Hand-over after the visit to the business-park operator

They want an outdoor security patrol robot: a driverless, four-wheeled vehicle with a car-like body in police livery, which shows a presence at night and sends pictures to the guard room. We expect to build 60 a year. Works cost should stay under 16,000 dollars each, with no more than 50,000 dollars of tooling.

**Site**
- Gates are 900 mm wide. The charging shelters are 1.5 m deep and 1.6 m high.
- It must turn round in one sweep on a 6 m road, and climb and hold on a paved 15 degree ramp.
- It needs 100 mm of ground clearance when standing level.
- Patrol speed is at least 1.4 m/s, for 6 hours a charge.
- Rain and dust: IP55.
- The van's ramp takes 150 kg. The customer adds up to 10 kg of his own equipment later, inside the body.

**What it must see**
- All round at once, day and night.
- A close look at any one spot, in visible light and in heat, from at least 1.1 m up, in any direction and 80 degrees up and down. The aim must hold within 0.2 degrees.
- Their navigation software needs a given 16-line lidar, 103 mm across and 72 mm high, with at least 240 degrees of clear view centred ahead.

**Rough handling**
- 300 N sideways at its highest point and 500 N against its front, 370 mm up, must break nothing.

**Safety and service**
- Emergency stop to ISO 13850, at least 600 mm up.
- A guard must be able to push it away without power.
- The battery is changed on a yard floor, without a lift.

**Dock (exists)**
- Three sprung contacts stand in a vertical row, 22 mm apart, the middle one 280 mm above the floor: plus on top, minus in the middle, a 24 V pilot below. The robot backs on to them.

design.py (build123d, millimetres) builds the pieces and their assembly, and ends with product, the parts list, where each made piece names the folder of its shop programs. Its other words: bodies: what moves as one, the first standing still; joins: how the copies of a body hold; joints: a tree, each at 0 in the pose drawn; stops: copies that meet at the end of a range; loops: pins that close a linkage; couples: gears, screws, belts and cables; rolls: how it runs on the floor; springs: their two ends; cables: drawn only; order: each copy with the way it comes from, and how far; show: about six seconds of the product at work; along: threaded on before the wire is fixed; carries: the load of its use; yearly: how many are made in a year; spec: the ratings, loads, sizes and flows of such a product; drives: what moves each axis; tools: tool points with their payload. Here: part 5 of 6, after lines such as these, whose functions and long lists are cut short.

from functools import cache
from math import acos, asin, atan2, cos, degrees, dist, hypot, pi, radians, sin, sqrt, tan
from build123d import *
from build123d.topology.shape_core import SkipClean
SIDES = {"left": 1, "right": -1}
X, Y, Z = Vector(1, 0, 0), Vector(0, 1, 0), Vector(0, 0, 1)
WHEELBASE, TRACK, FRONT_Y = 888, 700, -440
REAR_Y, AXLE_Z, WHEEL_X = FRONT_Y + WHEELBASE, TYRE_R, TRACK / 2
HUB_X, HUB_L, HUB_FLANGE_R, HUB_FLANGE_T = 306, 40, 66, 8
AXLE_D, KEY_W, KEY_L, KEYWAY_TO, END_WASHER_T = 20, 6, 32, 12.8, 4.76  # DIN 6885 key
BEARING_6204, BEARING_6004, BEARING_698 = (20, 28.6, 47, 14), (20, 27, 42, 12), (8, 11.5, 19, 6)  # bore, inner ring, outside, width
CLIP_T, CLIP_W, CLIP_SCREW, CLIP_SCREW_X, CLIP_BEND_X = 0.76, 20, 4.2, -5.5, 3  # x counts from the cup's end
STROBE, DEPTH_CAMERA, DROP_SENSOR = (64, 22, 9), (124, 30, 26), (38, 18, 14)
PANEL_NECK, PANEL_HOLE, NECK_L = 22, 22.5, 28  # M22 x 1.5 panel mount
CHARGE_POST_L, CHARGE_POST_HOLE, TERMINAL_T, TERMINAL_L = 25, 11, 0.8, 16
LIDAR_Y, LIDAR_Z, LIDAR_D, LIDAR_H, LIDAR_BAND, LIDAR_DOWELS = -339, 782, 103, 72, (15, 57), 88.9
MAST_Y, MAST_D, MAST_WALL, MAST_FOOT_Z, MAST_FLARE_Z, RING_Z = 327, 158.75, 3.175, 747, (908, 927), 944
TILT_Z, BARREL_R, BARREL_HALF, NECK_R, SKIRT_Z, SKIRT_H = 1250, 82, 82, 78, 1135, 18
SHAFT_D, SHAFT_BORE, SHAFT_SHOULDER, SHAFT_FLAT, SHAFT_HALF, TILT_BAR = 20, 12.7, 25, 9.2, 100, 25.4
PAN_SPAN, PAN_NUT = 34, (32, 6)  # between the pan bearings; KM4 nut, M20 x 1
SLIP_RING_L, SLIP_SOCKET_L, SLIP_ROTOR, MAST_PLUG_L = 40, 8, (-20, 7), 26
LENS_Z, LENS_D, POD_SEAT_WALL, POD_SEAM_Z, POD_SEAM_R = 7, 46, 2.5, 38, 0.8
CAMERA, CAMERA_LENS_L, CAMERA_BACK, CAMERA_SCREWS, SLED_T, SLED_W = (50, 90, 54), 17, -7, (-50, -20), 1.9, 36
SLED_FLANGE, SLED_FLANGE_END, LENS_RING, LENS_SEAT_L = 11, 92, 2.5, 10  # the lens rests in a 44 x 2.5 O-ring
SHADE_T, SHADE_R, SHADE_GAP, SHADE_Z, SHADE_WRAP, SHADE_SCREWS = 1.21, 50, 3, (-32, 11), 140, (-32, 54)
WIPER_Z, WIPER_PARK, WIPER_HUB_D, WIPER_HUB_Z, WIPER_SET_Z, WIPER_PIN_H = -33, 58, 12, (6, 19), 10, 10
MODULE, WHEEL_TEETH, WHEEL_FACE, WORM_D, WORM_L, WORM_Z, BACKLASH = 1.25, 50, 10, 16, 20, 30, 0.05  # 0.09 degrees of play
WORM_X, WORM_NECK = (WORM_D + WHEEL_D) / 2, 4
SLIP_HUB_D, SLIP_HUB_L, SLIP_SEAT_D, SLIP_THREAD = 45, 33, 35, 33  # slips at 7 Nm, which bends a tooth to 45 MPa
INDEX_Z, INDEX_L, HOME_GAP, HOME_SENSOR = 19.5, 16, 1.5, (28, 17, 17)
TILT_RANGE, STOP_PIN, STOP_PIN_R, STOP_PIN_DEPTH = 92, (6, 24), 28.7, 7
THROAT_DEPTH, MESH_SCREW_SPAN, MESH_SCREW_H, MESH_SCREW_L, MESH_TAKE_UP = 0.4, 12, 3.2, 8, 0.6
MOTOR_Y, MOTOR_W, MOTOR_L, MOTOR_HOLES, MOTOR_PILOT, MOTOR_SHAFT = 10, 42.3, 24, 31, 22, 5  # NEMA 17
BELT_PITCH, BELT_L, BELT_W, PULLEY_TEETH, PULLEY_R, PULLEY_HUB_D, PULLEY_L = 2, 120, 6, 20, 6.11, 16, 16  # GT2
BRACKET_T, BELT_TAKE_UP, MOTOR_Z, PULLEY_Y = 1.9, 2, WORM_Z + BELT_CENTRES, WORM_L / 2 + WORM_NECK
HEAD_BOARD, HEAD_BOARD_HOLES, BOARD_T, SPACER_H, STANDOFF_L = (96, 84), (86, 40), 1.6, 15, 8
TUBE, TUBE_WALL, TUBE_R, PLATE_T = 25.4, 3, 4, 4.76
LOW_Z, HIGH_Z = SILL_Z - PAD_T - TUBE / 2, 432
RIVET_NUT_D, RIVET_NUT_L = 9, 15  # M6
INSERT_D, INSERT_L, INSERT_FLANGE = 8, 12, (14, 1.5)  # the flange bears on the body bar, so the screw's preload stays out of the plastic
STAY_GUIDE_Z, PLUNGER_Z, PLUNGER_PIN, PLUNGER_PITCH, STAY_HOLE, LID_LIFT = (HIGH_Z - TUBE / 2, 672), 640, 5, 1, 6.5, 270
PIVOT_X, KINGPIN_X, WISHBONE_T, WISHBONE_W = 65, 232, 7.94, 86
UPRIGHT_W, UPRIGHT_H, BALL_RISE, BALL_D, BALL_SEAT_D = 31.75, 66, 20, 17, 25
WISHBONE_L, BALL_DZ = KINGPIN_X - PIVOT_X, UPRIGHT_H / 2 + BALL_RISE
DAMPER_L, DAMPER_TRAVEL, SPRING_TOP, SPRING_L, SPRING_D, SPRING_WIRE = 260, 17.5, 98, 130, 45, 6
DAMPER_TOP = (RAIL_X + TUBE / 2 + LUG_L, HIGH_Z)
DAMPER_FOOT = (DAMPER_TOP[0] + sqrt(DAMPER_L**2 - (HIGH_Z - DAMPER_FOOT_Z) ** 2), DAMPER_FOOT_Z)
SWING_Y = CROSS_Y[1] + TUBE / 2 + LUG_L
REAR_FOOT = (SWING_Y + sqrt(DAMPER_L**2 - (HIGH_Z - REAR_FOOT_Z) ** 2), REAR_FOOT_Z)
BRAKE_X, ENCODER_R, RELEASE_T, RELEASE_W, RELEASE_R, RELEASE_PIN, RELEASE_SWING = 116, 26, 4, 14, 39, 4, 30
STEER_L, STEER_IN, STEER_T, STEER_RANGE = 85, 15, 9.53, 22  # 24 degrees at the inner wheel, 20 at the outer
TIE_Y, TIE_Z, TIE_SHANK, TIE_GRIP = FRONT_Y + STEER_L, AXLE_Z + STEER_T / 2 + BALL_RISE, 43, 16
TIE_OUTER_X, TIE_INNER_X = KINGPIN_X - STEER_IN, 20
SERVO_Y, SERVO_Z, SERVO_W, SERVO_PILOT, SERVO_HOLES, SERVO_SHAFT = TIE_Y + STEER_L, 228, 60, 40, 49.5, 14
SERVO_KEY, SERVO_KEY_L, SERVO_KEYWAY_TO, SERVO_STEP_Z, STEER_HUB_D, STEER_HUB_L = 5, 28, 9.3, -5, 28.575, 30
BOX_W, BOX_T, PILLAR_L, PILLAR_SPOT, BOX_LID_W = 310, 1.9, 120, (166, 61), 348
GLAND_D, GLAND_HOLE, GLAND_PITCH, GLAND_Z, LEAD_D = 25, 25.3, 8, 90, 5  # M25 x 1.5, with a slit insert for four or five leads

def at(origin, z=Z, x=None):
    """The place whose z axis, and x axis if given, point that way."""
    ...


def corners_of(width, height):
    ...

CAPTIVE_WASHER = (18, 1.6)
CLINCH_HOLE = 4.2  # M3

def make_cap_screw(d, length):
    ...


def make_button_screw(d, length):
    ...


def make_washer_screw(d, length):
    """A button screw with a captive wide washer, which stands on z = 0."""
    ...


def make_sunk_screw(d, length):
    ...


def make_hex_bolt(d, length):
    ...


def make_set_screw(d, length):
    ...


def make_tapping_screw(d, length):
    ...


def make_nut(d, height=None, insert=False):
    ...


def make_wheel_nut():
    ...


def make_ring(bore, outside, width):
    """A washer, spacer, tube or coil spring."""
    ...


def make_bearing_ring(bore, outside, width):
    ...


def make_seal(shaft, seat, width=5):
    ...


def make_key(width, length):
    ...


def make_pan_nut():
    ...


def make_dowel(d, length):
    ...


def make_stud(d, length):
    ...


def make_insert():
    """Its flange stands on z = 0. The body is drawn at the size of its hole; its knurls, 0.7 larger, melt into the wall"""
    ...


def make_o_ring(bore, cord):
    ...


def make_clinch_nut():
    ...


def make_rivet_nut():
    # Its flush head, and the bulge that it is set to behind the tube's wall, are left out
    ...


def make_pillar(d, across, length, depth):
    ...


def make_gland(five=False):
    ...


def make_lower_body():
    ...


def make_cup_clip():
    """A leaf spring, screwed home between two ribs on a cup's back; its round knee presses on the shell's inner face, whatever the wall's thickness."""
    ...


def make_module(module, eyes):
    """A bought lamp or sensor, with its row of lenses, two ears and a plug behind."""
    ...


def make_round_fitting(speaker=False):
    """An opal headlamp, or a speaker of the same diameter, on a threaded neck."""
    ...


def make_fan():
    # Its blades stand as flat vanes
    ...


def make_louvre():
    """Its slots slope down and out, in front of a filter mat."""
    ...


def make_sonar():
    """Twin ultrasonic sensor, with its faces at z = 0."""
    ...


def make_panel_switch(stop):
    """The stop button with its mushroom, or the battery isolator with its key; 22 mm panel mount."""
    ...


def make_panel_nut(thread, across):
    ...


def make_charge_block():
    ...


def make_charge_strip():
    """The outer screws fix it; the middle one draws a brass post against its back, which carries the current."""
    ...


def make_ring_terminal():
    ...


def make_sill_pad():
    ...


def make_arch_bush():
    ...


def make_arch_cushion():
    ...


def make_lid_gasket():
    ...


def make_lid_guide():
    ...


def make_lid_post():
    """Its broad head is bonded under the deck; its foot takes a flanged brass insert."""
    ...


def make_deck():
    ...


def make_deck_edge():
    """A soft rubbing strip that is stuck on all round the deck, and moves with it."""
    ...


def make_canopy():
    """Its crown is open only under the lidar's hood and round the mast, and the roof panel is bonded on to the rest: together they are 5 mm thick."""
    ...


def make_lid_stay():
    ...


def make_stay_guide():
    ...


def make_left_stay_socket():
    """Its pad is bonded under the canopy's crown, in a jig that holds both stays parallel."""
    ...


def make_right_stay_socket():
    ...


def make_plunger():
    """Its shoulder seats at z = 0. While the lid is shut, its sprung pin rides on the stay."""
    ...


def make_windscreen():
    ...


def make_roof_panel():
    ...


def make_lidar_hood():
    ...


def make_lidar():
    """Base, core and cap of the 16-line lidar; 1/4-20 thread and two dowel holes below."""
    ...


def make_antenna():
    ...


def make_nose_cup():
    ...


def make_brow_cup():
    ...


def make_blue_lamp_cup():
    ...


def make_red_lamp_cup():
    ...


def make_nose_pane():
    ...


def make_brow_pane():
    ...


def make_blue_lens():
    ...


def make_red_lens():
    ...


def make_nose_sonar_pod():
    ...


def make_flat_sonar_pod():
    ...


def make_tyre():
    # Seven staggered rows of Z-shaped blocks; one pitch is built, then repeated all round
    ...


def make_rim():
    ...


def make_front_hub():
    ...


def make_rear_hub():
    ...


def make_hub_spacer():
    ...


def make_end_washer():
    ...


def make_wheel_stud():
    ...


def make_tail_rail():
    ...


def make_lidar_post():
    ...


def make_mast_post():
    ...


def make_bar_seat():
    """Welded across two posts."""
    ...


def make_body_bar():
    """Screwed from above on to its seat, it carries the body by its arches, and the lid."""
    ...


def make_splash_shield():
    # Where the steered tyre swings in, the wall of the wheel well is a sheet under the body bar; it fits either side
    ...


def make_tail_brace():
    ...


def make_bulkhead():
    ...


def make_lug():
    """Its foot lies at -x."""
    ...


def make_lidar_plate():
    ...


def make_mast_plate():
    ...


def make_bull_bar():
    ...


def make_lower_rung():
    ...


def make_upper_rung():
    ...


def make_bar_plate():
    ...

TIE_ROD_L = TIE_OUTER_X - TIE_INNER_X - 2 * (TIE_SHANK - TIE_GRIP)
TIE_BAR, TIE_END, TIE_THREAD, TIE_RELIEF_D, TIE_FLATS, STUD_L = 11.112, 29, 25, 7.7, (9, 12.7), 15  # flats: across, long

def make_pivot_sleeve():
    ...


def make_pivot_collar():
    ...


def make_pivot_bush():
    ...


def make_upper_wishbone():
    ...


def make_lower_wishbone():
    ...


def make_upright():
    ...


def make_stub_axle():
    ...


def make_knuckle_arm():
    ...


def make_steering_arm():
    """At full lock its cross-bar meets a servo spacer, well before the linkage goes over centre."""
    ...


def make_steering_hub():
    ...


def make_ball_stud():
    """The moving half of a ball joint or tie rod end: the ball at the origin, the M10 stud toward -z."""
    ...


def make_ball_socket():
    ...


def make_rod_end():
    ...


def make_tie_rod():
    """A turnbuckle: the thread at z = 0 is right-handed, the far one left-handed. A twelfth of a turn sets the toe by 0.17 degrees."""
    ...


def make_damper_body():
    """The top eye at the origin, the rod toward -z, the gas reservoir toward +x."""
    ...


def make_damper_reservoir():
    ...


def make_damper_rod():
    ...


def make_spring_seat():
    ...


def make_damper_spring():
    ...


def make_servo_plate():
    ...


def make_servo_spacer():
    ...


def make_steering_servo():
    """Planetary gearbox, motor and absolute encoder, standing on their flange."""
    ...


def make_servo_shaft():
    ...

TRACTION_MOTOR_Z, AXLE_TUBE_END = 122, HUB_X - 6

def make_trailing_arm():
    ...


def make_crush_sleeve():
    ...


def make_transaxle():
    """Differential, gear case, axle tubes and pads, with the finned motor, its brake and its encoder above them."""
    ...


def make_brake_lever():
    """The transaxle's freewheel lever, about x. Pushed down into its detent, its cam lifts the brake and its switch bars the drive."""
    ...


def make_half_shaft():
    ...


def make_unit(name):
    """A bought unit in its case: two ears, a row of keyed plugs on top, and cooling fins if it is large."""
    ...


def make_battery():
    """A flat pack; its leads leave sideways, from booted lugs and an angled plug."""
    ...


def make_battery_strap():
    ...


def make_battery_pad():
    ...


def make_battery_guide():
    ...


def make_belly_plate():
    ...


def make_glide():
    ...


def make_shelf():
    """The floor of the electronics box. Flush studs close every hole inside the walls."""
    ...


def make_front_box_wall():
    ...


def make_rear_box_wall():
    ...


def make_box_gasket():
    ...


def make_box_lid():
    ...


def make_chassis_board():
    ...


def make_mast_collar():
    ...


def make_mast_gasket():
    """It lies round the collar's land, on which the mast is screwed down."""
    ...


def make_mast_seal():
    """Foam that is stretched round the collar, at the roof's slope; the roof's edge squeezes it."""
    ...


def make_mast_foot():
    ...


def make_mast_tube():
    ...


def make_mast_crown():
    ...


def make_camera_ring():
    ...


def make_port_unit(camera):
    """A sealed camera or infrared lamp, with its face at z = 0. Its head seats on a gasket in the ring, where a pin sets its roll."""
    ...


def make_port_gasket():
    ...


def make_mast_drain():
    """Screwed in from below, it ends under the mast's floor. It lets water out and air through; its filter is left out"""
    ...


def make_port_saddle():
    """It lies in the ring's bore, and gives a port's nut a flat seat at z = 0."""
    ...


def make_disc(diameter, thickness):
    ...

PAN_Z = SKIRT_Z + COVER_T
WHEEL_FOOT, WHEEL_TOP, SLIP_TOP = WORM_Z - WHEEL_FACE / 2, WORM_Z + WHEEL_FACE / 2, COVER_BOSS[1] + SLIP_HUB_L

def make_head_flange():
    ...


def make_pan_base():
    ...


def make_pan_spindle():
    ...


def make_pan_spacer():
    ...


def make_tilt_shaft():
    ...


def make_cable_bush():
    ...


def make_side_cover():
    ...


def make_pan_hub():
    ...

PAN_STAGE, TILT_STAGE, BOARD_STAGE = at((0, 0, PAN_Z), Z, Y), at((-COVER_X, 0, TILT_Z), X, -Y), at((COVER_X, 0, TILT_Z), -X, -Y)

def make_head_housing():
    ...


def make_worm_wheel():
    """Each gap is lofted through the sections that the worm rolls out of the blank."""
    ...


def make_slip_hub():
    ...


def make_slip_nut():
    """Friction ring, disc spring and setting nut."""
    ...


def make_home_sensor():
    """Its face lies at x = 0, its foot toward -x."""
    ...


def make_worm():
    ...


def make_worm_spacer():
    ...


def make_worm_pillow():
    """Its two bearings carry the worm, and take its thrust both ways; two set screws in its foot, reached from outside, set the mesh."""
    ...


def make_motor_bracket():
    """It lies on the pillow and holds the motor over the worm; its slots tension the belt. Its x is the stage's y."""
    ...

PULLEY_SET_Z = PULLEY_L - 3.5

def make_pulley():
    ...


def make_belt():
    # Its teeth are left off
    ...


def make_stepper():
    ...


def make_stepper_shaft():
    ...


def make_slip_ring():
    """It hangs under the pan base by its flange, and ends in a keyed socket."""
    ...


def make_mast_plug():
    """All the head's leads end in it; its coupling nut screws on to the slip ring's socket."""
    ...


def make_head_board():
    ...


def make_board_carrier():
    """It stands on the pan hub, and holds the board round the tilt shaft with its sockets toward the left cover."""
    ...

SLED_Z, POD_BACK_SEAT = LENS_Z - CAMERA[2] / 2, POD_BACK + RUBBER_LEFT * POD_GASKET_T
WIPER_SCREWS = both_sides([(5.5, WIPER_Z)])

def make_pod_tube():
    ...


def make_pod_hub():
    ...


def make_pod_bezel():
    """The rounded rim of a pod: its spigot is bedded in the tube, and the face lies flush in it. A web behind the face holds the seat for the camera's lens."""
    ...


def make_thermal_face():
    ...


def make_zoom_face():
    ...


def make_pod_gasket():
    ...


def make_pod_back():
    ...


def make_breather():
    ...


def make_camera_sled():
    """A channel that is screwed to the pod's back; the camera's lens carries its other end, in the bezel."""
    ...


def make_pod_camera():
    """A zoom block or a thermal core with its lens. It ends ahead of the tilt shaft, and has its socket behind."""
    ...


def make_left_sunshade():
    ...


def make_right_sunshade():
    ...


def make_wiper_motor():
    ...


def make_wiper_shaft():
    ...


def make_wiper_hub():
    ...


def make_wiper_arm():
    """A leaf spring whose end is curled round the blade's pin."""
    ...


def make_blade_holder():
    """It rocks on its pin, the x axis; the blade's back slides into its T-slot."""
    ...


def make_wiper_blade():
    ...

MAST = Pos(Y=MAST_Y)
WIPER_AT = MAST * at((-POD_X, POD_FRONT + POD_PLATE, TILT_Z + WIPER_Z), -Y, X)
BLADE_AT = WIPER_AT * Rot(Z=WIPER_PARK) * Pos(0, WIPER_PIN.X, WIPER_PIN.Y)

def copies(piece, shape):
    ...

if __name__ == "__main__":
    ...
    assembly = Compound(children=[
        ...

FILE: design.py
        *copies("Tail rail", make_tail_rail()),  # Tail rail
        *copies("Tail brace", make_tail_brace()),  # Tail brace
        *copies("Bulkhead", make_bulkhead()),  # Bulkhead
        *copies("Lidar post", make_lidar_post()),  # Lidar post
        *copies("Mast post", make_mast_post()),  # Mast post
        *copies("Stay guide", make_stay_guide()),  # Stay guide
        *copies("Lidar plate", make_lidar_plate()),  # Lidar plate
        *copies("Mast plate", make_mast_plate()),  # Mast plate
        *copies("Bar seat", make_bar_seat()),  # Bar seat
        *copies("Lug", make_lug()),  # Lug
        *copies("Bull bar", make_bull_bar()),  # Bull bar
        *copies("Lower rung", make_lower_rung()),  # Lower rung
        *copies("Upper rung", make_upper_rung()),  # Upper rung
        *copies("Pivot sleeve", make_pivot_sleeve()),  # Pivot sleeve
        *copies("Trailing arm", make_trailing_arm()),  # Trailing arm
        *copies("Crush sleeve", make_crush_sleeve()),  # Crush sleeve
        *copies("Bar plate", make_bar_plate()),  # Bar plate
        *copies("Upper wishbone", make_upper_wishbone()),  # Upper wishbone
        *copies("Lower wishbone", make_lower_wishbone()),  # Lower wishbone
        *copies("Upright", make_upright()),  # Upright
        *copies("Stub axle", make_stub_axle()),  # Stub axle
        *copies("Knuckle arm", make_knuckle_arm()),  # Knuckle arm
        *copies("Steering arm", make_steering_arm()),  # Steering arm
        *copies("Steering hub", make_steering_hub()),  # Steering hub
        *copies("Servo plate", make_servo_plate()),  # Servo plate
        *copies("Servo spacer", make_servo_spacer()),  # Servo spacer
        *copies("Body bar", make_body_bar()),  # Body bar
        *copies("Splash shield", make_splash_shield()),  # Splash shield
        *copies("Tie rod", make_tie_rod()),  # Tie rod
        *copies("Pivot collar", make_pivot_collar()),  # Pivot collar
        *copies("Pivot bush", make_pivot_bush()),  # Pivot bush
        *copies("Damper spring", make_damper_spring()),  # Damper spring
        *copies("Front hub", make_front_hub()),  # Front hub
        *copies("Rear hub", make_rear_hub()),  # Rear hub
        *copies("Hub spacer", make_hub_spacer()),  # Hub spacer
        *copies("End washer", make_end_washer()),  # End washer
        *copies("Belly plate", make_belly_plate()),  # Belly plate
        *copies("Shelf", make_shelf()),  # Shelf
        *copies("Front box wall", make_front_box_wall()),  # Front box wall
        *copies("Rear box wall", make_rear_box_wall()),  # Rear box wall
        *copies("Box lid", make_box_lid()),  # Box lid
        *copies("Box gasket", make_box_gasket()),  # Box gasket
        *copies("Battery strap", make_battery_strap()),  # Battery strap
        *copies("Battery pad", make_battery_pad()),  # Battery pad
        *copies("Battery guide", make_battery_guide()),  # Battery guide
        *copies("Chassis board", make_chassis_board()),  # Chassis board
        *copies("Head board", make_head_board()),  # Head board
        *copies("Lower body", make_lower_body()),  # Lower body
        *copies("Sill pad", make_sill_pad()),  # Sill pad
        *copies("Arch bush", make_arch_bush()),  # Arch bush
        *copies("Arch cushion", make_arch_cushion()),  # Arch cushion
        *copies("Nose cup", make_nose_cup()),  # Nose cup
        *copies("Brow cup", make_brow_cup()),  # Brow cup
        *copies("Blue lamp cup", make_blue_lamp_cup()),  # Blue lamp cup
        *copies("Red lamp cup", make_red_lamp_cup()),  # Red lamp cup
        *copies("Cup clip", make_cup_clip()),  # Cup clip
        *copies("Nose pane", make_nose_pane()),  # Nose pane
        *copies("Brow pane", make_brow_pane()),  # Brow pane
        *copies("Blue lens", make_blue_lens()),  # Blue lens
        *copies("Red lens", make_red_lens()),  # Red lens
        *copies("Nose sonar pod", make_nose_sonar_pod()),  # Nose sonar pod
        *copies("Flat sonar pod", make_flat_sonar_pod()),  # Flat sonar pod
        *copies("Charge block", make_charge_block()),  # Charge block
        *copies("Charge strip", make_charge_strip()),  # Charge strip
        *copies("Lid gasket", make_lid_gasket()),  # Lid gasket
        *copies("Lid guide", make_lid_guide()),  # Lid guide
        *copies("Deck", make_deck()),  # Deck
        *copies("Deck edge", make_deck_edge()),  # Deck edge
        *copies("Canopy", make_canopy()),  # Canopy
        *copies("Windscreen", make_windscreen()),  # Windscreen
        *copies("Roof panel", make_roof_panel()),  # Roof panel
        *copies("Lidar hood", make_lidar_hood()),  # Lidar hood
        *copies("Lid post", make_lid_post()),  # Lid post
        *copies("Lid stay", make_lid_stay()),  # Lid stay
        *copies("Left stay socket", make_left_stay_socket()),  # Left stay socket
        *copies("Right stay socket", make_right_stay_socket()),  # Right stay socket
        *copies("Mast collar", make_mast_collar()),  # Mast collar
        *copies("Mast gasket", make_mast_gasket()),  # Mast gasket
        *copies("Mast seal", make_mast_seal()),  # Mast seal
        *copies("Mast tube", make_mast_tube()),  # Mast tube
        *copies("Mast foot", make_mast_foot()),  # Mast foot
        *copies("Mast crown", make_mast_crown()),  # Mast crown
        *copies("Camera ring", make_camera_ring()),  # Camera ring
        *copies("Port saddle", make_port_saddle()),  # Port saddle
        *copies("Port gasket", make_port_gasket()),  # Port gasket
        *copies("Head flange", make_head_flange()),  # Head flange
        *copies("Pan base", make_pan_base()),  # Pan base
        *copies("Pan spindle", make_pan_spindle()),  # Pan spindle
        *copies("Pan spacer", make_pan_spacer()),  # Pan spacer
        *copies("Pan hub", make_pan_hub()),  # Pan hub
        *copies("Side cover", make_side_cover()),  # Side cover
        *copies("Head housing", make_head_housing()),  # Head housing
        *copies("Tilt shaft", make_tilt_shaft()),  # Tilt shaft
        *copies("Worm wheel", make_worm_wheel()),  # Worm wheel
        *copies("Worm", make_worm()),  # Worm
        *copies("Worm pillow", make_worm_pillow()),  # Worm pillow
        *copies("Worm spacer", make_worm_spacer()),  # Worm spacer
        *copies("Motor bracket", make_motor_bracket()),  # Motor bracket
        *copies("Board carrier", make_board_carrier()),  # Board carrier
        *copies("Pod tube", make_pod_tube()),  # Pod tube
        *copies("Pod hub", make_pod_hub()),  # Pod hub
        *copies("Pod bezel", make_pod_bezel()),  # Pod bezel
        *copies("Thermal face", make_thermal_face()),  # Thermal face
        *copies("Zoom face", make_zoom_face()),  # Zoom face
        *copies("Pod back", make_pod_back()),  # Pod back
        *copies("Pod gasket", make_pod_gasket()),  # Pod gasket
        *copies("Camera sled", make_camera_sled()),  # Camera sled
        *copies("Left sunshade", make_left_sunshade()),  # Left sunshade
        *copies("Right sunshade", make_right_sunshade()),  # Right sunshade
        *copies("Wiper hub", make_wiper_hub()),  # Wiper hub
        *copies("Wiper arm", make_wiper_arm()),  # Wiper arm
        *copies("Blade holder", make_blade_holder()),  # Blade holder
        *copies("Wiper blade", make_wiper_blade()),  # Wiper blade
        *copies("Rim", make_rim()),  # Rim
        *copies("Tyre", make_tyre()),  # Tyre
        *copies("Wheel stud", make_wheel_stud()),  # Wheel stud
        *copies("Hub key", make_key(KEY_W, KEY_L)),  # Hub key
        *copies("Servo key", make_key(SERVO_KEY, SERVO_KEY_L)),  # Servo key
        *copies("Wide washer M4", make_ring(4.3, 11, 1)),  # Wide washer M4
        *copies("Wide washer M5", make_ring(5.5, 22, 2)),  # Wide washer M5
        *copies("Washer screw M6x30", make_washer_screw(6, 30)),  # Washer screw M6x30
        *copies("Rivet nut", make_rivet_nut()),  # Rivet nut
        *copies("Box pillar", make_pillar(5, 10, PILLAR_L, 12)),  # Box pillar
        *copies("Board pillar", make_pillar(3, 5.5, SPACER_H, 7)),  # Board pillar
        *copies("Cable gland", make_gland()),  # Cable gland

        *copies("Five-way gland", make_gland(five=True)),  # Five-way gland
        *copies("Gland nut", make_panel_nut(GLAND_D, 32)),  # Gland nut
        *copies("Wiper seal", make_o_ring(3, 1)),  # Wiper seal
        *copies("Pod seal", make_o_ring(SHAFT_D, 2)),  # Pod seal
        *copies("Lens ring", make_o_ring(LENS_D - 2, LENS_RING)),  # Lens ring
        *copies("Breather", make_breather()),  # Breather
        *copies("Mast drain", make_mast_drain()),  # Mast drain
        *copies("Index plunger", make_plunger()),  # Index plunger
        *copies("Transaxle", make_transaxle()),  # Transaxle
        *copies("Half shaft", make_half_shaft()),  # Half shaft
        *copies("Brake lever", make_brake_lever()),  # Brake lever
        *copies("Steering servo", make_steering_servo()),  # Steering servo
        *copies("Servo shaft", make_servo_shaft()),  # Servo shaft
        *copies("Damper body", make_damper_body()),  # Damper body
        *copies("Damper reservoir", make_damper_reservoir()),  # Damper reservoir
        *copies("Damper rod", make_damper_rod()),  # Damper rod
        *copies("Spring seat", make_spring_seat()),  # Spring seat
        *copies("Ball socket", make_ball_socket()),  # Ball socket
        *copies("Ball stud", make_ball_stud()),  # Ball stud
        *copies("Rod end", make_rod_end()),  # Rod end
        *copies("Rod end stud", make_ball_stud()),  # Rod end stud
        *copies("Left-hand rod end", make_rod_end()),  # Left-hand rod end
        *copies("Left-hand rod end stud", make_ball_stud()),  # Left-hand rod end stud
        *copies("Battery", make_battery()),  # Battery
        *copies("Glide", make_glide()),  # Glide
        *copies("Traction driver", make_unit("Traction driver")),  # Traction driver
        *copies("Steering driver", make_unit("Steering driver")),  # Steering driver
        *copies("Contactor", make_unit("Contactor")),  # Contactor
        *copies("Main fuse", make_unit("Main fuse")),  # Main fuse
        *copies("Fuse box", make_unit("Fuse box")),  # Fuse box
        *copies("Precharge resistor", make_unit("Precharge resistor")),  # Precharge resistor
        *copies("Charge relay", make_unit("Charge relay")),  # Charge relay
        *copies("Charge post", make_pillar(4, 8, CHARGE_POST_L, 11)),  # Charge post
        *copies("Ring terminal", make_ring_terminal()),  # Ring terminal
        *copies("Safety relay", make_unit("Safety relay")),  # Safety relay
        *copies("Computer", make_unit("Computer")),  # Computer
        *copies("Network switch", make_unit("Network switch")),  # Network switch
        *copies("Router", make_unit("Router")),  # Router
        *copies("Converter", make_unit("Converter")),  # Converter
        *copies("Navigation unit", make_unit("Navigation unit")),  # Navigation unit
        *copies("Fan", make_fan()),  # Fan
        *copies("Filter louvre", make_louvre()),  # Filter louvre
        *copies("Depth camera", make_module(DEPTH_CAMERA, 3)),  # Depth camera
        *copies("Drop sensor", make_module(DROP_SENSOR, 2)),  # Drop sensor
        *copies("Blue strobe", make_module(STROBE, 4)),  # Blue strobe
        *copies("Red strobe", make_module(STROBE, 4)),  # Red strobe
        *copies("Sonar", make_sonar()),  # Sonar
        *copies("Headlamp", make_round_fitting()),  # Headlamp
        *copies("Speaker", make_round_fitting(speaker=True)),  # Speaker
        *copies("Stop button", make_panel_switch(stop=True)),  # Stop button
        *copies("Isolator", make_panel_switch(stop=False)),  # Isolator
        *copies("Panel nut", make_panel_nut(PANEL_NECK, 27)),  # Panel nut
        *copies("Lidar", make_lidar()),  # Lidar
        *copies("Lidar window", make_ring(LIDAR_D - 8, LIDAR_D, LIDAR_BAND[1] - LIDAR_BAND[0])),  # Lidar window
        *copies("Lidar screw", make_cap_screw(6.35, 12.7)),  # Lidar screw
        *copies("Antenna", make_antenna()),  # Antenna
        *copies("Antenna nut", make_panel_nut(16, 24)),  # Antenna nut
        *copies("Infrared lamp", make_port_unit(camera=False)),  # Infrared lamp
        *copies("Ring camera", make_port_unit(camera=True)),  # Ring camera
        *copies("Ring camera lens", make_disc(16, 1.5)),  # Ring camera lens
        *copies("Stepper", make_stepper()),  # Stepper
        *copies("Stepper shaft", make_stepper_shaft()),  # Stepper shaft
        *copies("Pulley", make_pulley()),  # Pulley
        *copies("Belt", make_belt()),  # Belt
        *copies("Slip hub", make_slip_hub()),  # Slip hub
        *copies("Slip nut", make_slip_nut()),  # Slip nut
        *copies("Home sensor", make_home_sensor()),  # Home sensor
        *copies("Slip ring", make_slip_ring()),  # Slip ring
        *copies("Slip ring rotor", make_disc(8, SLIP_ROTOR[1] - SLIP_ROTOR[0])),  # Slip ring rotor
        *copies("Mast plug", make_mast_plug()),  # Mast plug
        *copies("Cable bush", make_cable_bush()),  # Cable bush
        *copies("Shaft seal", make_seal(SHAFT_D, 30)),  # Shaft seal
        *copies("Spindle seal", make_seal(SHAFT_SHOULDER, BEARING_6004[2])),  # Spindle seal
        *copies("Pan nut", make_pan_nut()),  # Pan nut
        *copies("Zoom camera", make_pod_camera()),  # Zoom camera
        *copies("Thermal camera", make_pod_camera()),  # Thermal camera
        *copies("Glass window", make_disc(LENS_D, 3)),  # Glass window
        *copies("Germanium window", make_disc(LENS_D, 3)),  # Germanium window
        *copies("Shade spacer", make_ring(3.2, 8, SHADE_GAP)),  # Shade spacer
        *copies("Wiper motor", make_wiper_motor()),  # Wiper motor
        *copies("Wiper shaft", make_wiper_shaft()),  # Wiper shaft
        *copies("Screw M2x4", make_cap_screw(2, 4)),  # Screw M2x4
        *copies("Screw M2x6", make_cap_screw(2, 6)),  # Screw M2x6
        *copies("Screw M3x6", make_cap_screw(3, 6)),  # Screw M3x6
        *copies("Screw M3x8", make_cap_screw(3, 8)),  # Screw M3x8
        *copies("Screw M4x8", make_cap_screw(4, 8)),  # Screw M4x8
        *copies("Screw M4x45", make_cap_screw(4, 45)),  # Screw M4x45
        *copies("Screw M5x10", make_cap_screw(5, 10)),  # Screw M5x10
        *copies("Screw M5x14", make_cap_screw(5, 14)),  # Screw M5x14
        *copies("Screw M5x16", make_cap_screw(5, INDEX_L)),  # Screw M5x16
        *copies("Screw M6x14", make_cap_screw(6, 14)),  # Screw M6x14
        *copies("Screw M6x60", make_cap_screw(6, 60)),  # Screw M6x60
        *copies("Screw M8x20", make_cap_screw(8, 20)),  # Screw M8x20
        *copies("Screw M8x30", make_cap_screw(8, 30)),  # Screw M8x30
        *copies("Screw M10x55", make_cap_screw(10, 55)),  # Screw M10x55
        *copies("Screw M10x130", make_cap_screw(10, 130)),  # Screw M10x130
        *copies("Button screw M3x8", make_button_screw(3, 8)),  # Button screw M3x8
        *copies("Button screw M6x20", make_button_screw(6, 20)),  # Button screw M6x20
        *copies("Button screw M6x40", make_button_screw(6, 40)),  # Button screw M6x40
        *copies("Button screw M10x45", make_button_screw(10, 45)),  # Button screw M10x45
        *copies("Sunk screw M3x8", make_sunk_screw(3, 8)),  # Sunk screw M3x8
        *copies("Sunk screw M3x12", make_sunk_screw(3, 12)),  # Sunk screw M3x12
        *copies("Sunk screw M4x12", make_sunk_screw(4, 12)),  # Sunk screw M4x12
        *copies("Sunk screw M4x25", make_sunk_screw(4, 25)),  # Sunk screw M4x25
        *copies("Set screw M3x4", make_set_screw(3, 4)),  # Set screw M3x4
        *copies("Set screw M3x8", make_set_screw(3, MESH_SCREW_L)),  # Set screw M3x8
        *copies("Set screw M5x6", make_set_screw(5, 6)),  # Set screw M5x6
        *copies("Tapping screw 2.9x9.5", make_tapping_screw(2.9, 9.5)),  # Tapping screw 2.9x9.5
        *copies("Tapping screw 4.2x9.5", make_tapping_screw(CLIP_SCREW, 9.5)),  # Tapping screw 4.2x9.5
        *copies("Tapping screw 4.2x16", make_tapping_screw(4.2, 16)),  # Tapping screw 4.2x16
        *copies("Lock nut M4", make_nut(4, insert=True)),  # Lock nut M4
        *copies("Lock nut M5", make_nut(5, insert=True)),  # Lock nut M5
        *copies("Lock nut M8", make_nut(8, insert=True)),  # Lock nut M8
        *copies("Lock nut M10", make_nut(10, insert=True)),  # Lock nut M10
        *copies("Bolt M8x20", make_hex_bolt(8, 20)),  # Bolt M8x20
        *copies("Bolt M8x25", make_hex_bolt(8, 25)),  # Bolt M8x25
        *copies("Stud M3x8", make_stud(3, 8)),  # Stud M3x8
        *copies("Stud M4x12", make_stud(4, 12)),  # Stud M4x12
        *copies("Stud M5x12", make_stud(5, 12)),  # Stud M5x12
        *copies("Clinch nut M3", make_clinch_nut()),  # Clinch nut M3
        *copies("Standoff M3x8", make_ring(3, CLINCH_HOLE, STANDOFF_L)),  # Standoff M3x8
        *copies("Insert M6", make_insert()),  # Insert M6
        *copies("Wheel nut", make_wheel_nut()),  # Wheel nut
        *copies("Thin nut M10", make_nut(10, 5)),  # Thin nut M10
        *copies("Left-hand nut M10", make_nut(10, 5)),  # Left-hand nut M10
        *copies("Washer M8", make_ring(8.4, 16, 1.6)),  # Washer M8
        *copies("Dowel", make_dowel(4, 10)),  # Dowel
        *copies("Stop pin", make_dowel(*STOP_PIN)),  # Stop pin
        *copies("Blade pin", make_dowel(3, 10)),  # Blade pin
        *copies("Bearing 6204 inner", make_bearing_ring(*BEARING_6204[:2], BEARING_6204[3])),  # Bearing 6204 inner
        *copies("Bearing 6204 outer", make_bearing_ring(BEARING_6204[1] + 0.1, *BEARING_6204[2:])),  # Bearing 6204 outer
        *copies("Bearing 6004 inner", make_bearing_ring(*BEARING_6004[:2], BEARING_6004[3])),  # Bearing 6004 inner
        *copies("Bearing 6004 outer", make_bearing_ring(BEARING_6004[1] + 0.1, *BEARING_6004[2:])),  # Bearing 6004 outer
        *copies("Bearing 698 inner", make_bearing_ring(*BEARING_698[:2], BEARING_698[3])),  # Bearing 698 inner
        *copies("Bearing 698 outer", make_bearing_ring(BEARING_698[1] + 0.1, *BEARING_698[2:])),  # Bearing 698 outer
    ])


# ---------------------------------------------------------------- The product

PITCH = {2: 0.4, 3: 0.5, 4: 0.7, 5: 0.8, 6: 1, 6.35: 1.27, 8: 1.25, 10: 1.5, 16: 1.5, 20: 1, 22: 1.5, 25: 1.5, 33: 1.5}


def made(name, material, finish, **more):
    return {name: {"folder": name.lower().replace(" ", "_"), "material": material, "finish": finish, **more}}


def bought(name, finish, material, grams, **more):
    return {"bought": name, "finish": finish, "material": material, "grams": grams, **more}


def standard(name):
    return {"bought": name, "finish": "stainless steel"}


def thread(d, starts, along, length, male=False, **more):
    return [{"male": male, "d": d, "pitch": PITCH[d], "from": list(Vector(p)), "to": list(Vector(p) + along * length), **more} for p in starts]


WHEEL = "wheel: 8-inch cast alloy rim with a 16 x 6.5-8 tubeless turf tyre"
TRANSAXLE = "transaxle gearbox 40:1 with differential, brushless motor 24 V 800 W 3000 rpm, 4 Nm spring brake with detented release lever and its switch, and encoder, IP65"
SERVO = "servo motor 24 V 100 W with 100:1 planetary gearbox and absolute encoder, IP65"
DAMPER = "gas damper 260 mm, 35 mm stroke, with reservoir and spring seats"
BALL_JOINT, ROD_END = "knurled press-in ball joint 25 mm with M10 stud", "tie rod end, ball joint M10"
LEFT_ROD_END = "tie rod end, ball joint M10, with a left-hand thread in its shank"
LIDAR, RING_CAMERA = "16-line lidar 12 V 8 W, IP67", "network camera 5 MP with 2.8 mm lens and lamp output, 12 V 2 W, IP67"
STEPPER, SLIP_RING = "stepper motor NEMA 17 x 24 mm, 1 A, 0.18 Nm, with magnetic encoder", "capsule slip ring 22 mm, 3 ways of 10 A and 10 signal ways, for Ethernet, with a keyed socket"
SLIP_HUB = "friction torque limiter 45 mm, 20 mm bore, 2 to 10 Nm, set to 7 Nm"
WIPER_MOTOR = "gear motor 16 mm, 12 V 1 W, 0.2 Nm, with limit switches at 90 degrees"
BALL_THREAD = thread(10, [(0, 0, -BALL_RISE)], -Z, STUD_L, male=True)
TIE_THREADS = thread(10, [(0, 0, 0)], Z, TIE_THREAD, male=True) + thread(10, [(0, 0, TIE_ROD_L)], -Z, TIE_THREAD, male=True, left=True)
PANEL_THREAD, NECK_THREAD = (thread(PANEL_NECK, [(0, 0, 0)], -Z, length, male=True) for length in (40, NECK_L))
PORT_THREAD = thread(PANEL_NECK, [(0, 0, -30)], Z, 24, male=True)
SLIP_HUB_THREADS = thread(SLIP_THREAD, [(0, 0, SLIP_TOP)], -Z, SLIP_TOP - WHEEL_TOP + 2, male=True) + thread(5, [(-SLIP_HUB_D / 2, 0, INDEX_Z)], X, (SLIP_HUB_D - SHAFT_D) / 2)
CAMERA_THREADS = thread(3, [(0, y, SLED_Z) for y in CAMERA_SCREWS], Z, 6)

PIECES = {
    **made("Lower cross tube", "mild steel S235", "black paint"),
    **made("Sill rail", "mild steel S235", "black paint"),
    **made("Cage post", "mild steel S235", "black paint"),
    **made("Upper cross tube", "mild steel S235", "black paint"),
    **made("Cage rail", "mild steel S235", "black paint"),
    **made("Lower nose rail", "mild steel S235", "black paint"),
    **made("Upper nose rail", "mild steel S235", "black paint"),
    **made("Tail rail", "mild steel S235", "black paint"),
    **made("Tail brace", "mild steel S235", "black paint"),
    **made("Bulkhead", "mild steel S235", "black paint"),
    **made("Lidar post", "mild steel S235", "black paint"),
    **made("Mast post", "mild steel S235", "black paint"),
    **made("Stay guide", "mild steel S235", "black paint"),
    **made("Lidar plate", "mild steel S235", "black paint"),
    **made("Mast plate", "mild steel S235", "black paint"),
    **made("Bar seat", "mild steel S235", "black paint"),
    **made("Lug", "mild steel S235", "black paint"),
    **made("Bull bar", "mild steel S235", "black paint"),
    **made("Lower rung", "mild steel S235", "black paint"),
    **made("Upper rung", "mild steel S235", "black paint"),
    **made("Pivot sleeve", "mild steel S235", "black paint"),
    **made("Trailing arm", "mild steel S235", "black paint"),
    **made("Crush sleeve", "mild steel S235", "black paint"),
    **made("Bar plate", "structural steel S355", "black paint"),
    **made("Upper wishbone", "structural steel S355", "black paint"),
    **made("Lower wishbone", "structural steel S355", "black paint"),
    **made("Upright", "structural steel S355", "black paint"),
    **made("Stub axle", "structural steel S355", "black paint"),
    **made("Knuckle arm", "structural steel S355", "black paint"),
    **made("Steering arm", "structural steel S355", "black paint"),
    **made("Steering hub", "structural steel S355", "black paint"),
    **made("Servo plate", "aluminium 6061-T6", "aluminium"),
    **made("Servo spacer", "aluminium 6061-T6", "aluminium"),
    **made("Body bar", "aluminium 6061-T6", "aluminium"),
    **made("Splash shield", "aluminium 5052-H32", "white paint"),
    **made("Tie rod", "steel C45", "zinc steel", threads=TIE_THREADS),
    **made("Pivot collar", "stainless steel 303", "stainless steel"),
    **made("Pivot bush", "acetal (POM)", "black plastic"),
    **made("Damper spring", "spring steel", "#2430b4 paint"),
    **made("Front hub", "aluminium 7075-T6", "aluminium"),
    **made("Rear hub", "aluminium 7075-T6", "aluminium"),
    **made("Hub spacer", "stainless steel 303", "stainless steel"),
    **made("End washer", "mild steel S235", "zinc steel"),
    **made("Belly plate", "aluminium 5052-H32", "black paint"),
    **made("Shelf", "aluminium 5052-H32", "black paint"),
    **made("Front box wall", "aluminium 5052-H32", "black paint"),
    **made("Rear box wall", "aluminium 5052-H32", "black paint"),
    **made("Box lid", "aluminium 5052-H32", "black paint"),
    **made("Box gasket", "foam", "black rubber"),
    **made("Battery strap", "aluminium 5052-H32", "aluminium"),
    **made("Battery pad", "foam", "black rubber"),
    **made("Battery guide", "PVC", "grey plastic"),
    **made("Chassis board", "FR4", "green plastic"),
    **made("Head board", "FR4", "green plastic"),
    **made("Lower body", "PA6", "white paint"),
    **made("Sill pad", "ASA", "#b06a1c plastic"),
    **made("Arch bush", "stainless steel 303", "stainless steel"),
    **made("Arch cushion", "rubber EPDM", "black rubber"),
    **made("Nose cup", "PA12", "black plastic"),
    **made("Brow cup", "PA12", "black plastic"),
    **made("Blue lamp cup", "PA12", "#232a78 plastic"),
    **made("Red lamp cup", "PA12", "#d42a2c plastic"),
    **made("Cup clip", "stainless spring steel 301", "stainless steel"),
    **made("Nose pane", "acrylic", "#101014 clear"),
    **made("Brow pane", "acrylic", "#101014 clear"),
    **made("Blue lens", "acrylic", "#232a78 plastic"),
    **made("Red lens", "acrylic", "#d42a2c plastic"),
    **made("Nose sonar pod", "PA12", "white paint"),
    **made("Flat sonar pod", "PA12", "white paint"),
    **made("Charge block", "PA12", "black plastic"),
    **made("Charge strip", "copper", "nickel"),
    **made("Lid gasket", "foam", "black rubber"),
    **made("Lid guide", "PA12", "white paint"),
    **made("Deck", "ABS", "white paint"),
    **made("Canopy", "ABS", "#2b3c96 paint"),
    **made("Windscreen", "acrylic", "#3a3e49 plastic"),
    **made("Roof panel", "ABS", "white paint"),
    **made("Lidar hood", "PA12", "white paint"),
    **made("Lid post", "PA12", "white plastic"),
    **made("Lid stay", "aluminium 6061-T6", "aluminium"),
    **made("Left stay socket", "PA12", "white plastic"),
    **made("Right stay socket", "PA12", "white plastic"),
    **made("Mast collar", "aluminium 6061-T6", "white paint"),
    **made("Mast gasket", "rubber EPDM", "black rubber"),
    **made("Mast seal", "foam", "#d8d8d8 rubber"),
    **made("Mast tube", "aluminium 6061-T6", "white paint"),
    **made("Mast foot", "aluminium 6061-T6", "white paint"),
    **made("Mast crown", "aluminium 6061-T6", "white paint"),
    **made("Camera ring", "aluminium A356", "white paint"),
    **made("Port saddle", "PA12", "black plastic"),
    **made("Port gasket", "rubber EPDM", "black rubber"),
    **made("Head flange", "aluminium 6061-T6", "white paint"),
    **made("Pan base", "aluminium 6061-T6", "white paint"),
    **made("Pan spindle", "stainless steel 303", "stainless steel"),
    **made("Pan spacer", "stainless steel 303", "stainless steel"),
    **made("Pan hub", "aluminium 6061-T6", "aluminium"),
    **made("Side cover", "aluminium 6061-T6", "white paint"),
    **made("Head housing", "aluminium A356", "white paint"),
    **made("Tilt shaft", "stainless steel 303", "stainless steel"),
    **made("Worm", "steel C45", "steel"),
    **made("Worm pillow", "aluminium 6061-T6", "aluminium"),
    **made("Worm spacer", "stainless steel 303", "stainless steel"),
    **made("Motor bracket", "steel DC01", "zinc steel"),
    **made("Board carrier", "steel DC01", "zinc steel"),
    **made("Pod tube", "aluminium 6063-T6", "white paint"),
    **made("Pod hub", "aluminium 6061-T6", "aluminium"),
    **made("Pod bezel", "PA12", "white paint"),
    **made("Thermal face", "aluminium 5052-H32", "black paint"),
    **made("Zoom face", "aluminium 5052-H32", "black paint"),
    **made("Pod back", "aluminium 5052-H32", "white paint"),
    **made("Pod gasket", "rubber EPDM", "black rubber"),
    **made("Camera sled", "steel DC01", "zinc steel"),
    **made("Left sunshade", "aluminium 5052-H32", "#2b3c96 paint"),
    **made("Right sunshade", "aluminium 5052-H32", "#2b3c96 paint"),
    **made("Wiper hub", "aluminium 6061-T6", "aluminium"),
    **made("Wiper arm", "stainless spring steel 301", "stainless steel"),
    **made("Blade holder", "PA12", "black plastic"),
    **made("Wiper blade", "rubber EPDM", "black rubber"),
    "Rim": bought(WHEEL, "aluminium", "aluminium", 1900),
    "Tyre": bought(WHEEL, "#26272b rubber", "rubber", 3100),
    "Deck edge": bought("self-adhesive rubbing strip, D section 18 x 10, cut from the roll", "#2b3c96 plastic", "TPE", 500),
    "Wheel stud": bought("knurled wheel stud M10 x 33", "zinc steel", "steel", 26, threads=thread(10, [(0, 0, -7)], -Z, 26, male=True)),
    "Hub key": bought("parallel key DIN 6885 A 6 x 6 x 32", "steel", "steel", 9),
    "Servo key": bought("parallel key DIN 6885 A 5 x 5 x 28", "steel", "steel", 5),
    "Wide washer M4": bought("wide washer 4.3 x 11 x 1", "zinc steel", "steel", 0.6),
    "Wide washer M5": bought("wide washer 5.5 x 22 x 2", "zinc steel", "steel", 6),
    "Washer screw M6x30": bought("button screw M6 x 30 with a captive 18 mm washer", "stainless steel", "stainless steel", 11, threads=thread(6, [(0, 0, 0)], -Z, 30 - CAPTIVE_WASHER[1], male=True)),
    "Rivet nut": bought("knurled blind rivet nut M6 x 15, flush head", "zinc steel", "steel", 4, threads=thread(6, [(0, 0, -RIVET_NUT_L)], Z, 8)),
    "Box pillar": bought("female-female spacer M5 x 120", "aluminium", "aluminium", 27, threads=thread(5, [(0, 0, 0)], Z, 12) + thread(5, [(0, 0, PILLAR_L)], -Z, 12)),
    "Board pillar": bought("female-female spacer M3 x 15", "brass", "brass", 3, threads=thread(3, [(0, 0, 0)], Z, 7) + thread(3, [(0, 0, SPACER_H)], -Z, 7)),
    "Cable gland": bought("cable gland M25 x 1.5, IP66, with a slit insert for 4 x 5 mm", "black plastic", "PA6", 20, threads=thread(GLAND_D, [(0, 0, 0)], -Z, 16, male=True)),
    "Five-way gland": bought("cable gland M25 x 1.5, IP66, with a slit insert for 5 x 5 mm", "black plastic", "PA6", 20, threads=thread(GLAND_D, [(0, 0, 0)], -Z, 16, male=True)),
    "Gland nut": bought("gland nut M25 x 1.5", "black plastic", "PA6", 3, threads=thread(GLAND_D, [(0, 0, 0)], Z, 5)),
    "Wiper seal": bought("ORING 3x1", "black rubber", "rubber EPDM", 0.1),
    "Pod seal": bought("ORING 20x2", "black rubber", "rubber EPDM", 0.3),
    "Lens ring": bought("ORING 44x2.5", "black rubber", "rubber EPDM", 0.8),
    "Breather": bought("membrane breather M6, IP67", "stainless steel", "stainless steel", 4, threads=thread(6, [(0, 0, 0)], -Z, 7, male=True)),
    "Mast drain": bought("breather drain M8 with dust filter, IP66", "stainless steel", "stainless steel", 9, threads=thread(8, [(0, 0, 0)], -Z, 8, male=True)),
    "Index plunger": bought("index plunger M10 x 1 for thin walls, 5 mm pin, with rest position", "black plastic", "stainless steel", 18, threads=thread(10, [(0, 0, 0)], -Z, TUBE_WALL, male=True, pitch=PLUNGER_PITCH)),
    "Transaxle": bought(TRANSAXLE, "dark grey paint", "aluminium", 11900),
    "Half shaft": bought(TRANSAXLE, "steel", "steel", 1150, threads=thread(8, [(0, 0, HUB_X + HUB_L - 0.5)], -Z, 19)),
    "Brake lever": bought(TRANSAXLE, "red paint", "steel", 130),
    "Steering servo": bought(SERVO, "black paint", "steel", 2500, threads=thread(5, corners_of(SERVO_HOLES, SERVO_HOLES), Z, 12)),
    "Servo shaft": bought(SERVO, "steel", "steel", 130, threads=thread(5, [(0, 0, SERVO_STEP_Z - STEER_HUB_L + 1)], Z, 14)),
    "Damper body": bought(DAMPER, "#1c5fd0 paint", "aluminium", 380),
    "Damper reservoir": bought(DAMPER, "aluminium", "aluminium", 90),
    "Damper rod": bought(DAMPER, "chrome", "steel", 170),
    "Spring seat": bought(DAMPER, "#1c5fd0 paint", "aluminium", 15),
    "Ball socket": bought(BALL_JOINT, "zinc steel", "steel", 50),
    "Ball stud": bought(BALL_JOINT, "steel", "steel", 38, threads=BALL_THREAD),
    "Rod end": bought(ROD_END, "zinc steel", "steel", 70, threads=thread(10, [(TIE_SHANK, 0, 0)], -X, TIE_GRIP + 6)),
    "Rod end stud": bought(ROD_END, "steel", "steel", 38, threads=BALL_THREAD),
    "Left-hand rod end": bought(LEFT_ROD_END, "zinc steel", "steel", 70, threads=thread(10, [(TIE_SHANK, 0, 0)], -X, TIE_GRIP + 6, left=True)),
    "Left-hand rod end stud": bought(LEFT_ROD_END, "steel", "steel", 38, threads=BALL_THREAD),
    "Battery": bought("LiFePO4 battery pack 25.6 V 60 Ah with BMS protection, thermistor and charge counter on CAN, 100 A, IP67", "#24406e plastic", "ABS", 14000),
    "Glide": bought("polyamide glide foot 25 x 15 with an M5 thread", "black plastic", "PA6", 9, threads=thread(5, [(0, 0, 0)], Z, 11)),
    "Traction driver": bought("brushless motor driver 24 V 45 A, 100 A peak, CAN, with brake output and safe torque off, IP66", "aluminium", "aluminium", 750),
    "Steering driver": bought("servo driver 24 V 8 A, 20 A peak, CAN, with safe torque off, IP66", "aluminium", "aluminium", 220),
    "Contactor": bought("DC contactor 24 V coil, 150 A, with mirror contact, IP67", "black plastic", "aluminium", 350),
    "Main fuse": bought("fuse holder with 100 A fuse, IP67", "black plastic", "aluminium", 90),
    "Fuse box": bought("fuse box with self-resetting 15 A, 20 A and 25 A blade breakers, IP67", "black plastic", "aluminium", 120),
    "Precharge resistor": bought("aluminium-clad resistor 47 ohm 25 W, IP65", "aluminium", "aluminium", 20),
    "Charge relay": bought("relay 24 V coil, 40 A, normally open, IP67", "black plastic", "PA6", 70),
    "Charge post": bought("female-female spacer M4 x 25", "brass", "brass", 9, threads=thread(4, [(0, 0, 0)], Z, 11) + thread(4, [(0, 0, CHARGE_POST_L)], -Z, 11)),
    "Ring terminal": bought("crimp ring terminal M4, 4 mm2", "nickel", "copper", 2),
    "Safety relay": bought("two-channel safety relay 24 V with remote stop input, feedback loop and six 6 A contacts, one closing late", "yellow plastic", "aluminium", 180),
    "Computer": bought("fanless computer 12 V 40 W with video recorder, CAN, RS-485 and audio amplifier", "dark grey paint", "aluminium", 1300),
    "Network switch": bought("Ethernet switch 12 V 5 W, 9 ports, 4 with power", "dark grey paint", "aluminium", 350),
    "Router": bought("cellular and Wi-Fi router 12 V 6 W", "dark grey paint", "aluminium", 220),
    "Converter": bought("DC-DC converter 24 V to 12 V 20 A with seven fused outputs", "aluminium", "aluminium", 400),
    "Navigation unit": bought("RTK satellite receiver with inertial sensor, USB 5 V 2 W", "red paint", "aluminium", 110),
    "Fan": bought("fan 60 x 25, 12 V 1.5 W, 35 m3/h, IP55", "black plastic", "PA6", 60),
    "Filter louvre": bought("louvre with filter mat, 60 mm, IP55", "white plastic", "ABS", 18),
    "Depth camera": bought("stereo depth camera, 87 x 58 degrees, USB 5 V 2 W, IP65", "black plastic", "ABS", 120),
    "Drop sensor": bought("multi-zone time-of-flight range sensor, 70 x 28 degrees, 5 V 0.6 W, IP65", "black plastic", "ABS", 12),
    "Blue strobe": bought("LED strobe module, blue, 12 V 4 W, IP67", "white plastic", "PC", 20),
    "Red strobe": bought("LED strobe module, red, 12 V 4 W, IP67", "white plastic", "PC", 20),
    "Sonar": bought("twin ultrasonic sensor 12 V 0.2 W RS-485, IP67", "#dcdcdc plastic", "ABS", 25),
    "Headlamp": bought("opal LED lamp 12 V 3 W with M22 neck and gasket, IP67", "white plastic", "PC", 45, threads=NECK_THREAD),
    "Speaker": bought("waterproof speaker 8 ohm 10 W with microphone, M22 neck and gasket", "white plastic", "ABS", 90, threads=NECK_THREAD),
    "Stop button": bought("emergency stop button 22 mm, two NC contacts 24 V 3 A, IP65", "red plastic", "PA6", 60, threads=PANEL_THREAD),
    "Isolator": bought("battery isolator switch 22 mm, 48 V 100 A, IP65", "black plastic", "PA6", 110, threads=PANEL_THREAD),
    "Panel nut": bought("panel nut M22 x 1.5", "black plastic", "PA6", 2, threads=thread(PANEL_NECK, [(0, 0, 0)], Z, 5)),
    "Lidar": bought(LIDAR, "aluminium", "aluminium", 780, threads=thread(6.35, [(0, 0, 0)], Z, 8)),
    "Lidar window": bought(LIDAR, "#0d4a80 plastic", "PC", 50),
    "Lidar screw": bought("socket cap screw 1/4-20 x 1/2 inch", "stainless steel", "stainless steel", 6, threads=thread(6.35, [(0, 0, 0)], -Z, 12.7, male=True)),
    "Antenna": bought("satellite, cellular and Wi-Fi antenna 150 mm with M16 stud", "white plastic", "ASA", 380, threads=thread(16, [(0, 0, 0)], -Z, 14, male=True)),
    "Antenna nut": bought("thin nut M16 x 1.5", "stainless steel", "stainless steel", 12, threads=thread(16, [(0, 0, 0)], Z, 5)),
    "Infrared lamp": bought("infrared lamp 12 V 2 W, IP67", "black plastic", "aluminium", 35, threads=PORT_THREAD),
    "Ring camera": bought(RING_CAMERA, "black plastic", "aluminium", 50, threads=PORT_THREAD),
    "Ring camera lens": bought(RING_CAMERA, "#8d9096 plastic", "glass", 1),
    "Stepper": bought(STEPPER, "black paint", "steel", 172, threads=thread(3, corners_of(MOTOR_HOLES, MOTOR_HOLES), -Z, 5.5)),
    "Stepper shaft": bought(STEPPER, "steel", "steel", 8),
    "Pulley": bought("GT2 pulley, 20 teeth, 5 mm bore", "aluminium", "aluminium", 6, threads=thread(3, [(PULLEY_HUB_D / 2, 0, PULLEY_SET_Z)], -X, (PULLEY_HUB_D - MOTOR_SHAFT) / 2)),
    "Belt": bought("GT2 toothed belt 120 x 6", "black rubber", "rubber CR", 1),
    "Worm wheel": bought("throated worm wheel, module 1.25, 50 teeth, for a right-hand 16 mm worm, 35 mm bore", "bronze", "phosphor bronze", 190),
    "Slip hub": bought(SLIP_HUB, "blackened steel", "steel", 190, threads=SLIP_HUB_THREADS),
    "Slip nut": bought(SLIP_HUB, "blackened steel", "steel", 45, threads=thread(SLIP_THREAD, [(0, 0, 0)], Z, SLIP_TOP - WHEEL_TOP - 0.5)),
    "Home sensor": bought("inductive proximity sensor 17 x 17 x 28, 12 V 0.1 W, NPN, 5 mm range", "yellow plastic", "ABS", 14),
    "Slip ring": bought(SLIP_RING, "black plastic", "ABS", 40, threads=thread(20, [(0, 0, -SLIP_RING_L)], -Z, SLIP_SOCKET_L, male=True)),
    "Slip ring rotor": bought(SLIP_RING, "grey plastic", "ABS", 5),
    "Mast plug": bought("keyed circular plug M20 x 1, 3 contacts of 10 A and 10 for signals", "black plastic", "PA6", 15, threads=thread(20, [(0, 0, 0)], -Z, SLIP_SOCKET_L - 1)),
    "Cable bush": bought("rubber cable grommet for a 12 mm hole", "black rubber", "rubber NBR", 0.5),
    "Shaft seal": bought("lip seal 20 x 30 x 5", "black rubber", "rubber NBR", 3),
    "Spindle seal": bought("lip seal 25 x 42 x 5", "black rubber", "rubber NBR", 6),
    "Pan nut": bought("self-locking bearing nut KM4, M20 x 1", "blackened steel", "steel", 19, threads=thread(SHAFT_D, [(0, 0, 0)], Z, PAN_NUT[1])),
    "Zoom camera": bought("33x zoom network camera block 12 V 5 W", "dark grey paint", "aluminium", 320, threads=CAMERA_THREADS),
    "Thermal camera": bought("thermal network camera 640 x 512, 12 V 3 W", "black paint", "aluminium", 300, threads=CAMERA_THREADS),
    "Glass window": bought("coated glass window 46 x 3", "#5a6488 clear", "glass", 12),
    "Germanium window": bought("germanium window 46 x 3", "#08080a plastic", "glass", 26),
    "Shade spacer": bought("spacer 3.2 x 8 x 3", "white plastic", "PA6", 0.2),
    "Wiper motor": bought(WIPER_MOTOR, "steel", "steel", 30, threads=thread(2, [(x, 0) for x, _ in WIPER_SCREWS], -Z, 4)),
    "Wiper shaft": bought(WIPER_MOTOR, "steel", "steel", 1),
    "Screw M2x4": standard("ISO4762 M2x4"),
    "Screw M2x6": standard("ISO4762 M2x6"),
    "Screw M3x6": standard("ISO4762 M3x6"),
    "Screw M3x8": standard("ISO4762 M3x8"),
    "Screw M4x8": standard("ISO4762 M4x8"),
    "Screw M4x45": standard("ISO4762 M4x45"),
    "Screw M5x10": standard("ISO4762 M5x10"),
    "Screw M5x14": standard("ISO4762 M5x14"),
    "Screw M5x16": standard("ISO4762 M5x16"),
    "Screw M6x14": standard("ISO4762 M6x14"),
    "Screw M6x60": standard("ISO4762 M6x60"),
    "Screw M8x20": standard("ISO4762 M8x20"),
    "Screw M8x30": standard("ISO4762 M8x30"),
    "Screw M10x55": standard("ISO4762 M10x55"),
    "Screw M10x130": standard("ISO4762 M10x130"),
    "Button screw M3x8": standard("ISO7380 M3x8"),
    "Button screw M6x20": standard("ISO7380 M6x20"),
    "Button screw M6x40": standard("ISO7380 M6x40"),
    "Button screw M10x45": standard("ISO7380 M10x45"),
    "Sunk screw M3x8": standard("ISO10642 M3x8"),
    "Sunk screw M3x12": standard("ISO10642 M3x12"),
    "Sunk screw M4x12": standard("ISO10642 M4x12"),
    "Sunk screw M4x25": standard("ISO10642 M4x25"),
    "Set screw M3x4": standard("ISO4026 M3x4"),
    "Set screw M3x8": standard("ISO4026 M3x8"),
    "Set screw M5x6": standard("ISO4026 M5x6"),
    "Tapping screw 2.9x9.5": standard("TAPPING 2.9x9.5"),
    "Tapping screw 4.2x9.5": standard("TAPPING 4.2x9.5"),
    "Tapping screw 4.2x16": standard("TAPPING 4.2x16"),
    "Lock nut M4": standard("ISO10511 M4"),
    "Lock nut M5": standard("ISO7040 M5"),
    "Lock nut M8": standard("ISO7040 M8"),
    "Lock nut M10": standard("ISO7040 M10"),
    "Bolt M8x20": standard("ISO4017 M8x20"),
    "Bolt M8x25": standard("ISO4017 M8x25"),
    "Stud M3x8": standard("STUD M3x8"),
    "Stud M4x12": standard("STUD M4x12"),
    "Stud M5x12": standard("STUD M5x12"),
    "Clinch nut M3": standard("CLINCH M3"),
    "Standoff M3x8": standard("STANDOFF M3x8"),
    "Insert M6": bought("flanged heat-set insert M6 x 12, 14 mm flange", "brass", "brass", 4, threads=thread(6, [(0, 0, -INSERT_L)], Z, INSERT_L + INSERT_FLANGE[1])),
    "Wheel nut": bought("flange nut DIN 6923 M10, class 10", "zinc steel", "steel", 11, threads=thread(10, [(0, 0, 0)], Z, 10)),
    "Thin nut M10": standard("ISO4035 M10"),
    "Left-hand nut M10": bought("thin nut DIN 439 M10, left-hand thread", "stainless steel", "stainless steel", 6, threads=thread(10, [(0, 0, 0)], Z, 5, left=True)),
    "Washer M8": standard("ISO7089 M8"),
    "Dowel": standard("ISO2338 4x10"),
    "Stop pin": standard("ISO2338 6x24"),
    "Blade pin": standard("ISO2338 3x10"),
    "Bearing 6204 inner": standard("BEARING 6204"),
    "Bearing 6204 outer": standard("BEARING 6204"),
    "Bearing 6004 inner": standard("BEARING 6004"),
    "Bearing 6004 outer": standard("BEARING 6004"),
    "Bearing 698 inner": standard("BEARING 698"),
    "Bearing 698 outer": standard("BEARING 698"),
}


def joint(name, kind, on, spot, axis, span=None, moves=None, **more):
    return {"name": name, "type": kind, "on": on, "moves": moves or name, "at": list(spot), "axis": list(axis), **({"range": span} if span else {}), **more}


def arm_swing(centre, top, foot):
    """The angles at which an arm's damper is fully out and fully in; a bump counts positive."""
    a, b = dist(centre, top), dist(centre, foot)
    out, level, bump = (degrees(acos((a * a + b * b - (DAMPER_L + stroke) ** 2) / (2 * a * b))) for stroke in (DAMPER_TRAVEL, 0, -DAMPER_TRAVEL))
    return [round(level - out + 0.01, 2), round(level - bump - 0.01, 2)]


FRONT_SWING = arm_swing((PIVOT_X, AXLE_Z - BALL_DZ), DAMPER_TOP, DAMPER_FOOT)
REAR_SWING = arm_swing((SWING_Y, LOW_Z), (SWING_Y, HIGH_Z), REAR_FOOT)

WORM_AXES = {f"{name} {shaft}": MAST * stage * at((WORM_X, 0, z), Y) for name, stage in (("pan", PAN_STAGE), ("tilt", TILT_STAGE)) for shaft, z in (("worm", WORM_Z), ("rotor", MOTOR_Z))}
JOINTS = [
    joint("steer", "hinge", "frame", (0, SERVO_Y, AXLE_Z), Z, [-STEER_RANGE, STEER_RANGE], "steering arm"),
    joint("swing arm", "hinge", "frame", (0, SWING_Y, LOW_Z), X, REAR_SWING),
    joint("brake release", "hinge", "swing arm", (BRAKE_X + RELEASE_T / 2, REAR_Y, AXLE_Z + TRACTION_MOTOR_Z), -X, [0, RELEASE_SWING], holds_by=["Brake lever-1", "Transaxle-1"]),
    joint("pan", "hinge", "frame", (0, MAST_Y, PAN_Z), Z, moves="head"),
    joint("tilt", "hinge", "head", (0, MAST_Y, TILT_Z), -X, [-TILT_RANGE, TILT_RANGE], "pods"),
    joint("wiper", "hinge", "pods", WIPER_AT.position, Y, [0, WIPER_PARK + 32]),
    joint("wiper blade", "hinge", "wiper", BLADE_AT.position, BLADE_AT.x_axis.direction, [-1, 1], holds_by="load"),
    *(joint(name, "hinge", "head", spot.position, spot.z_axis.direction) for name, spot in WORM_AXES.items()),
]
COUPLES = [couple for k, name in enumerate(("pan", "tilt"), 1) for couple in (
    {"follows": f"{name} worm", "drive": name, "ratio": WHEEL_TEETH, "between": [f"Worm-{k}", f"Worm wheel-{k}"]},
    {"follows": f"{name} rotor", "drive": f"{name} worm", "between": [f"Pulley-{2 * k}", f"Pulley-{2 * k - 1}"], "belt": f"Belt-{k}"})]
STOPS = [{"joint": "tilt", "at": s * TILT_RANGE, "between": ["Screw M5x16-2", f"Stop pin-{k}"]} for k, s in ((1, 1), (2, -1))]
STOPS += [{"joint": "steer", "at": s * STEER_RANGE, "between": ["Steering arm-1", f"Servo spacer-{k}"]} for k, s in ((1, 1), (4, -1))]
STOPS += [{"joint": "brake release", "at": angle, "between": ["Brake lever-1", "Transaxle-1"]} for angle in (0, RELEASE_SWING)]
LOOPS, SPRINGS = [], []
for side, s in SIDES.items():
    knuckle = f"{side} knuckle"
    JOINTS += [
        joint(f"{side} lower wishbone", "hinge", "frame", (s * PIVOT_X, FRONT_Y, AXLE_Z - BALL_DZ), Y * -s, FRONT_SWING),
        joint(f"{side} upper wishbone", "hinge", "frame", (s * PIVOT_X, FRONT_Y, AXLE_Z + BALL_DZ), Y * -s, FRONT_SWING),
        joint(knuckle, "ball", f"{side} lower wishbone", (s * KINGPIN_X, FRONT_Y, AXLE_Z - BALL_DZ), Z),
        joint(f"{side} tie rod", "ball", "steering arm", (s * TIE_INNER_X, TIE_Y, TIE_Z), Z),
        joint(f"{side} front wheel", "hinge", knuckle, (s * WHEEL_X, FRONT_Y, AXLE_Z), X),
        joint(f"{side} rear wheel", "hinge", "swing arm", (s * WHEEL_X, REAR_Y, AXLE_Z), X),
    ]
    LOOPS += [{"between": [f"{side} upper wishbone", knuckle], "type": "ball", "at": [s * KINGPIN_X, FRONT_Y, AXLE_Z + BALL_DZ], "axis": list(Z)},
              {"between": [f"{side} tie rod", knuckle], "type": "ball", "at": [s * TIE_OUTER_X, TIE_Y, TIE_Z], "axis": list(Z)}]
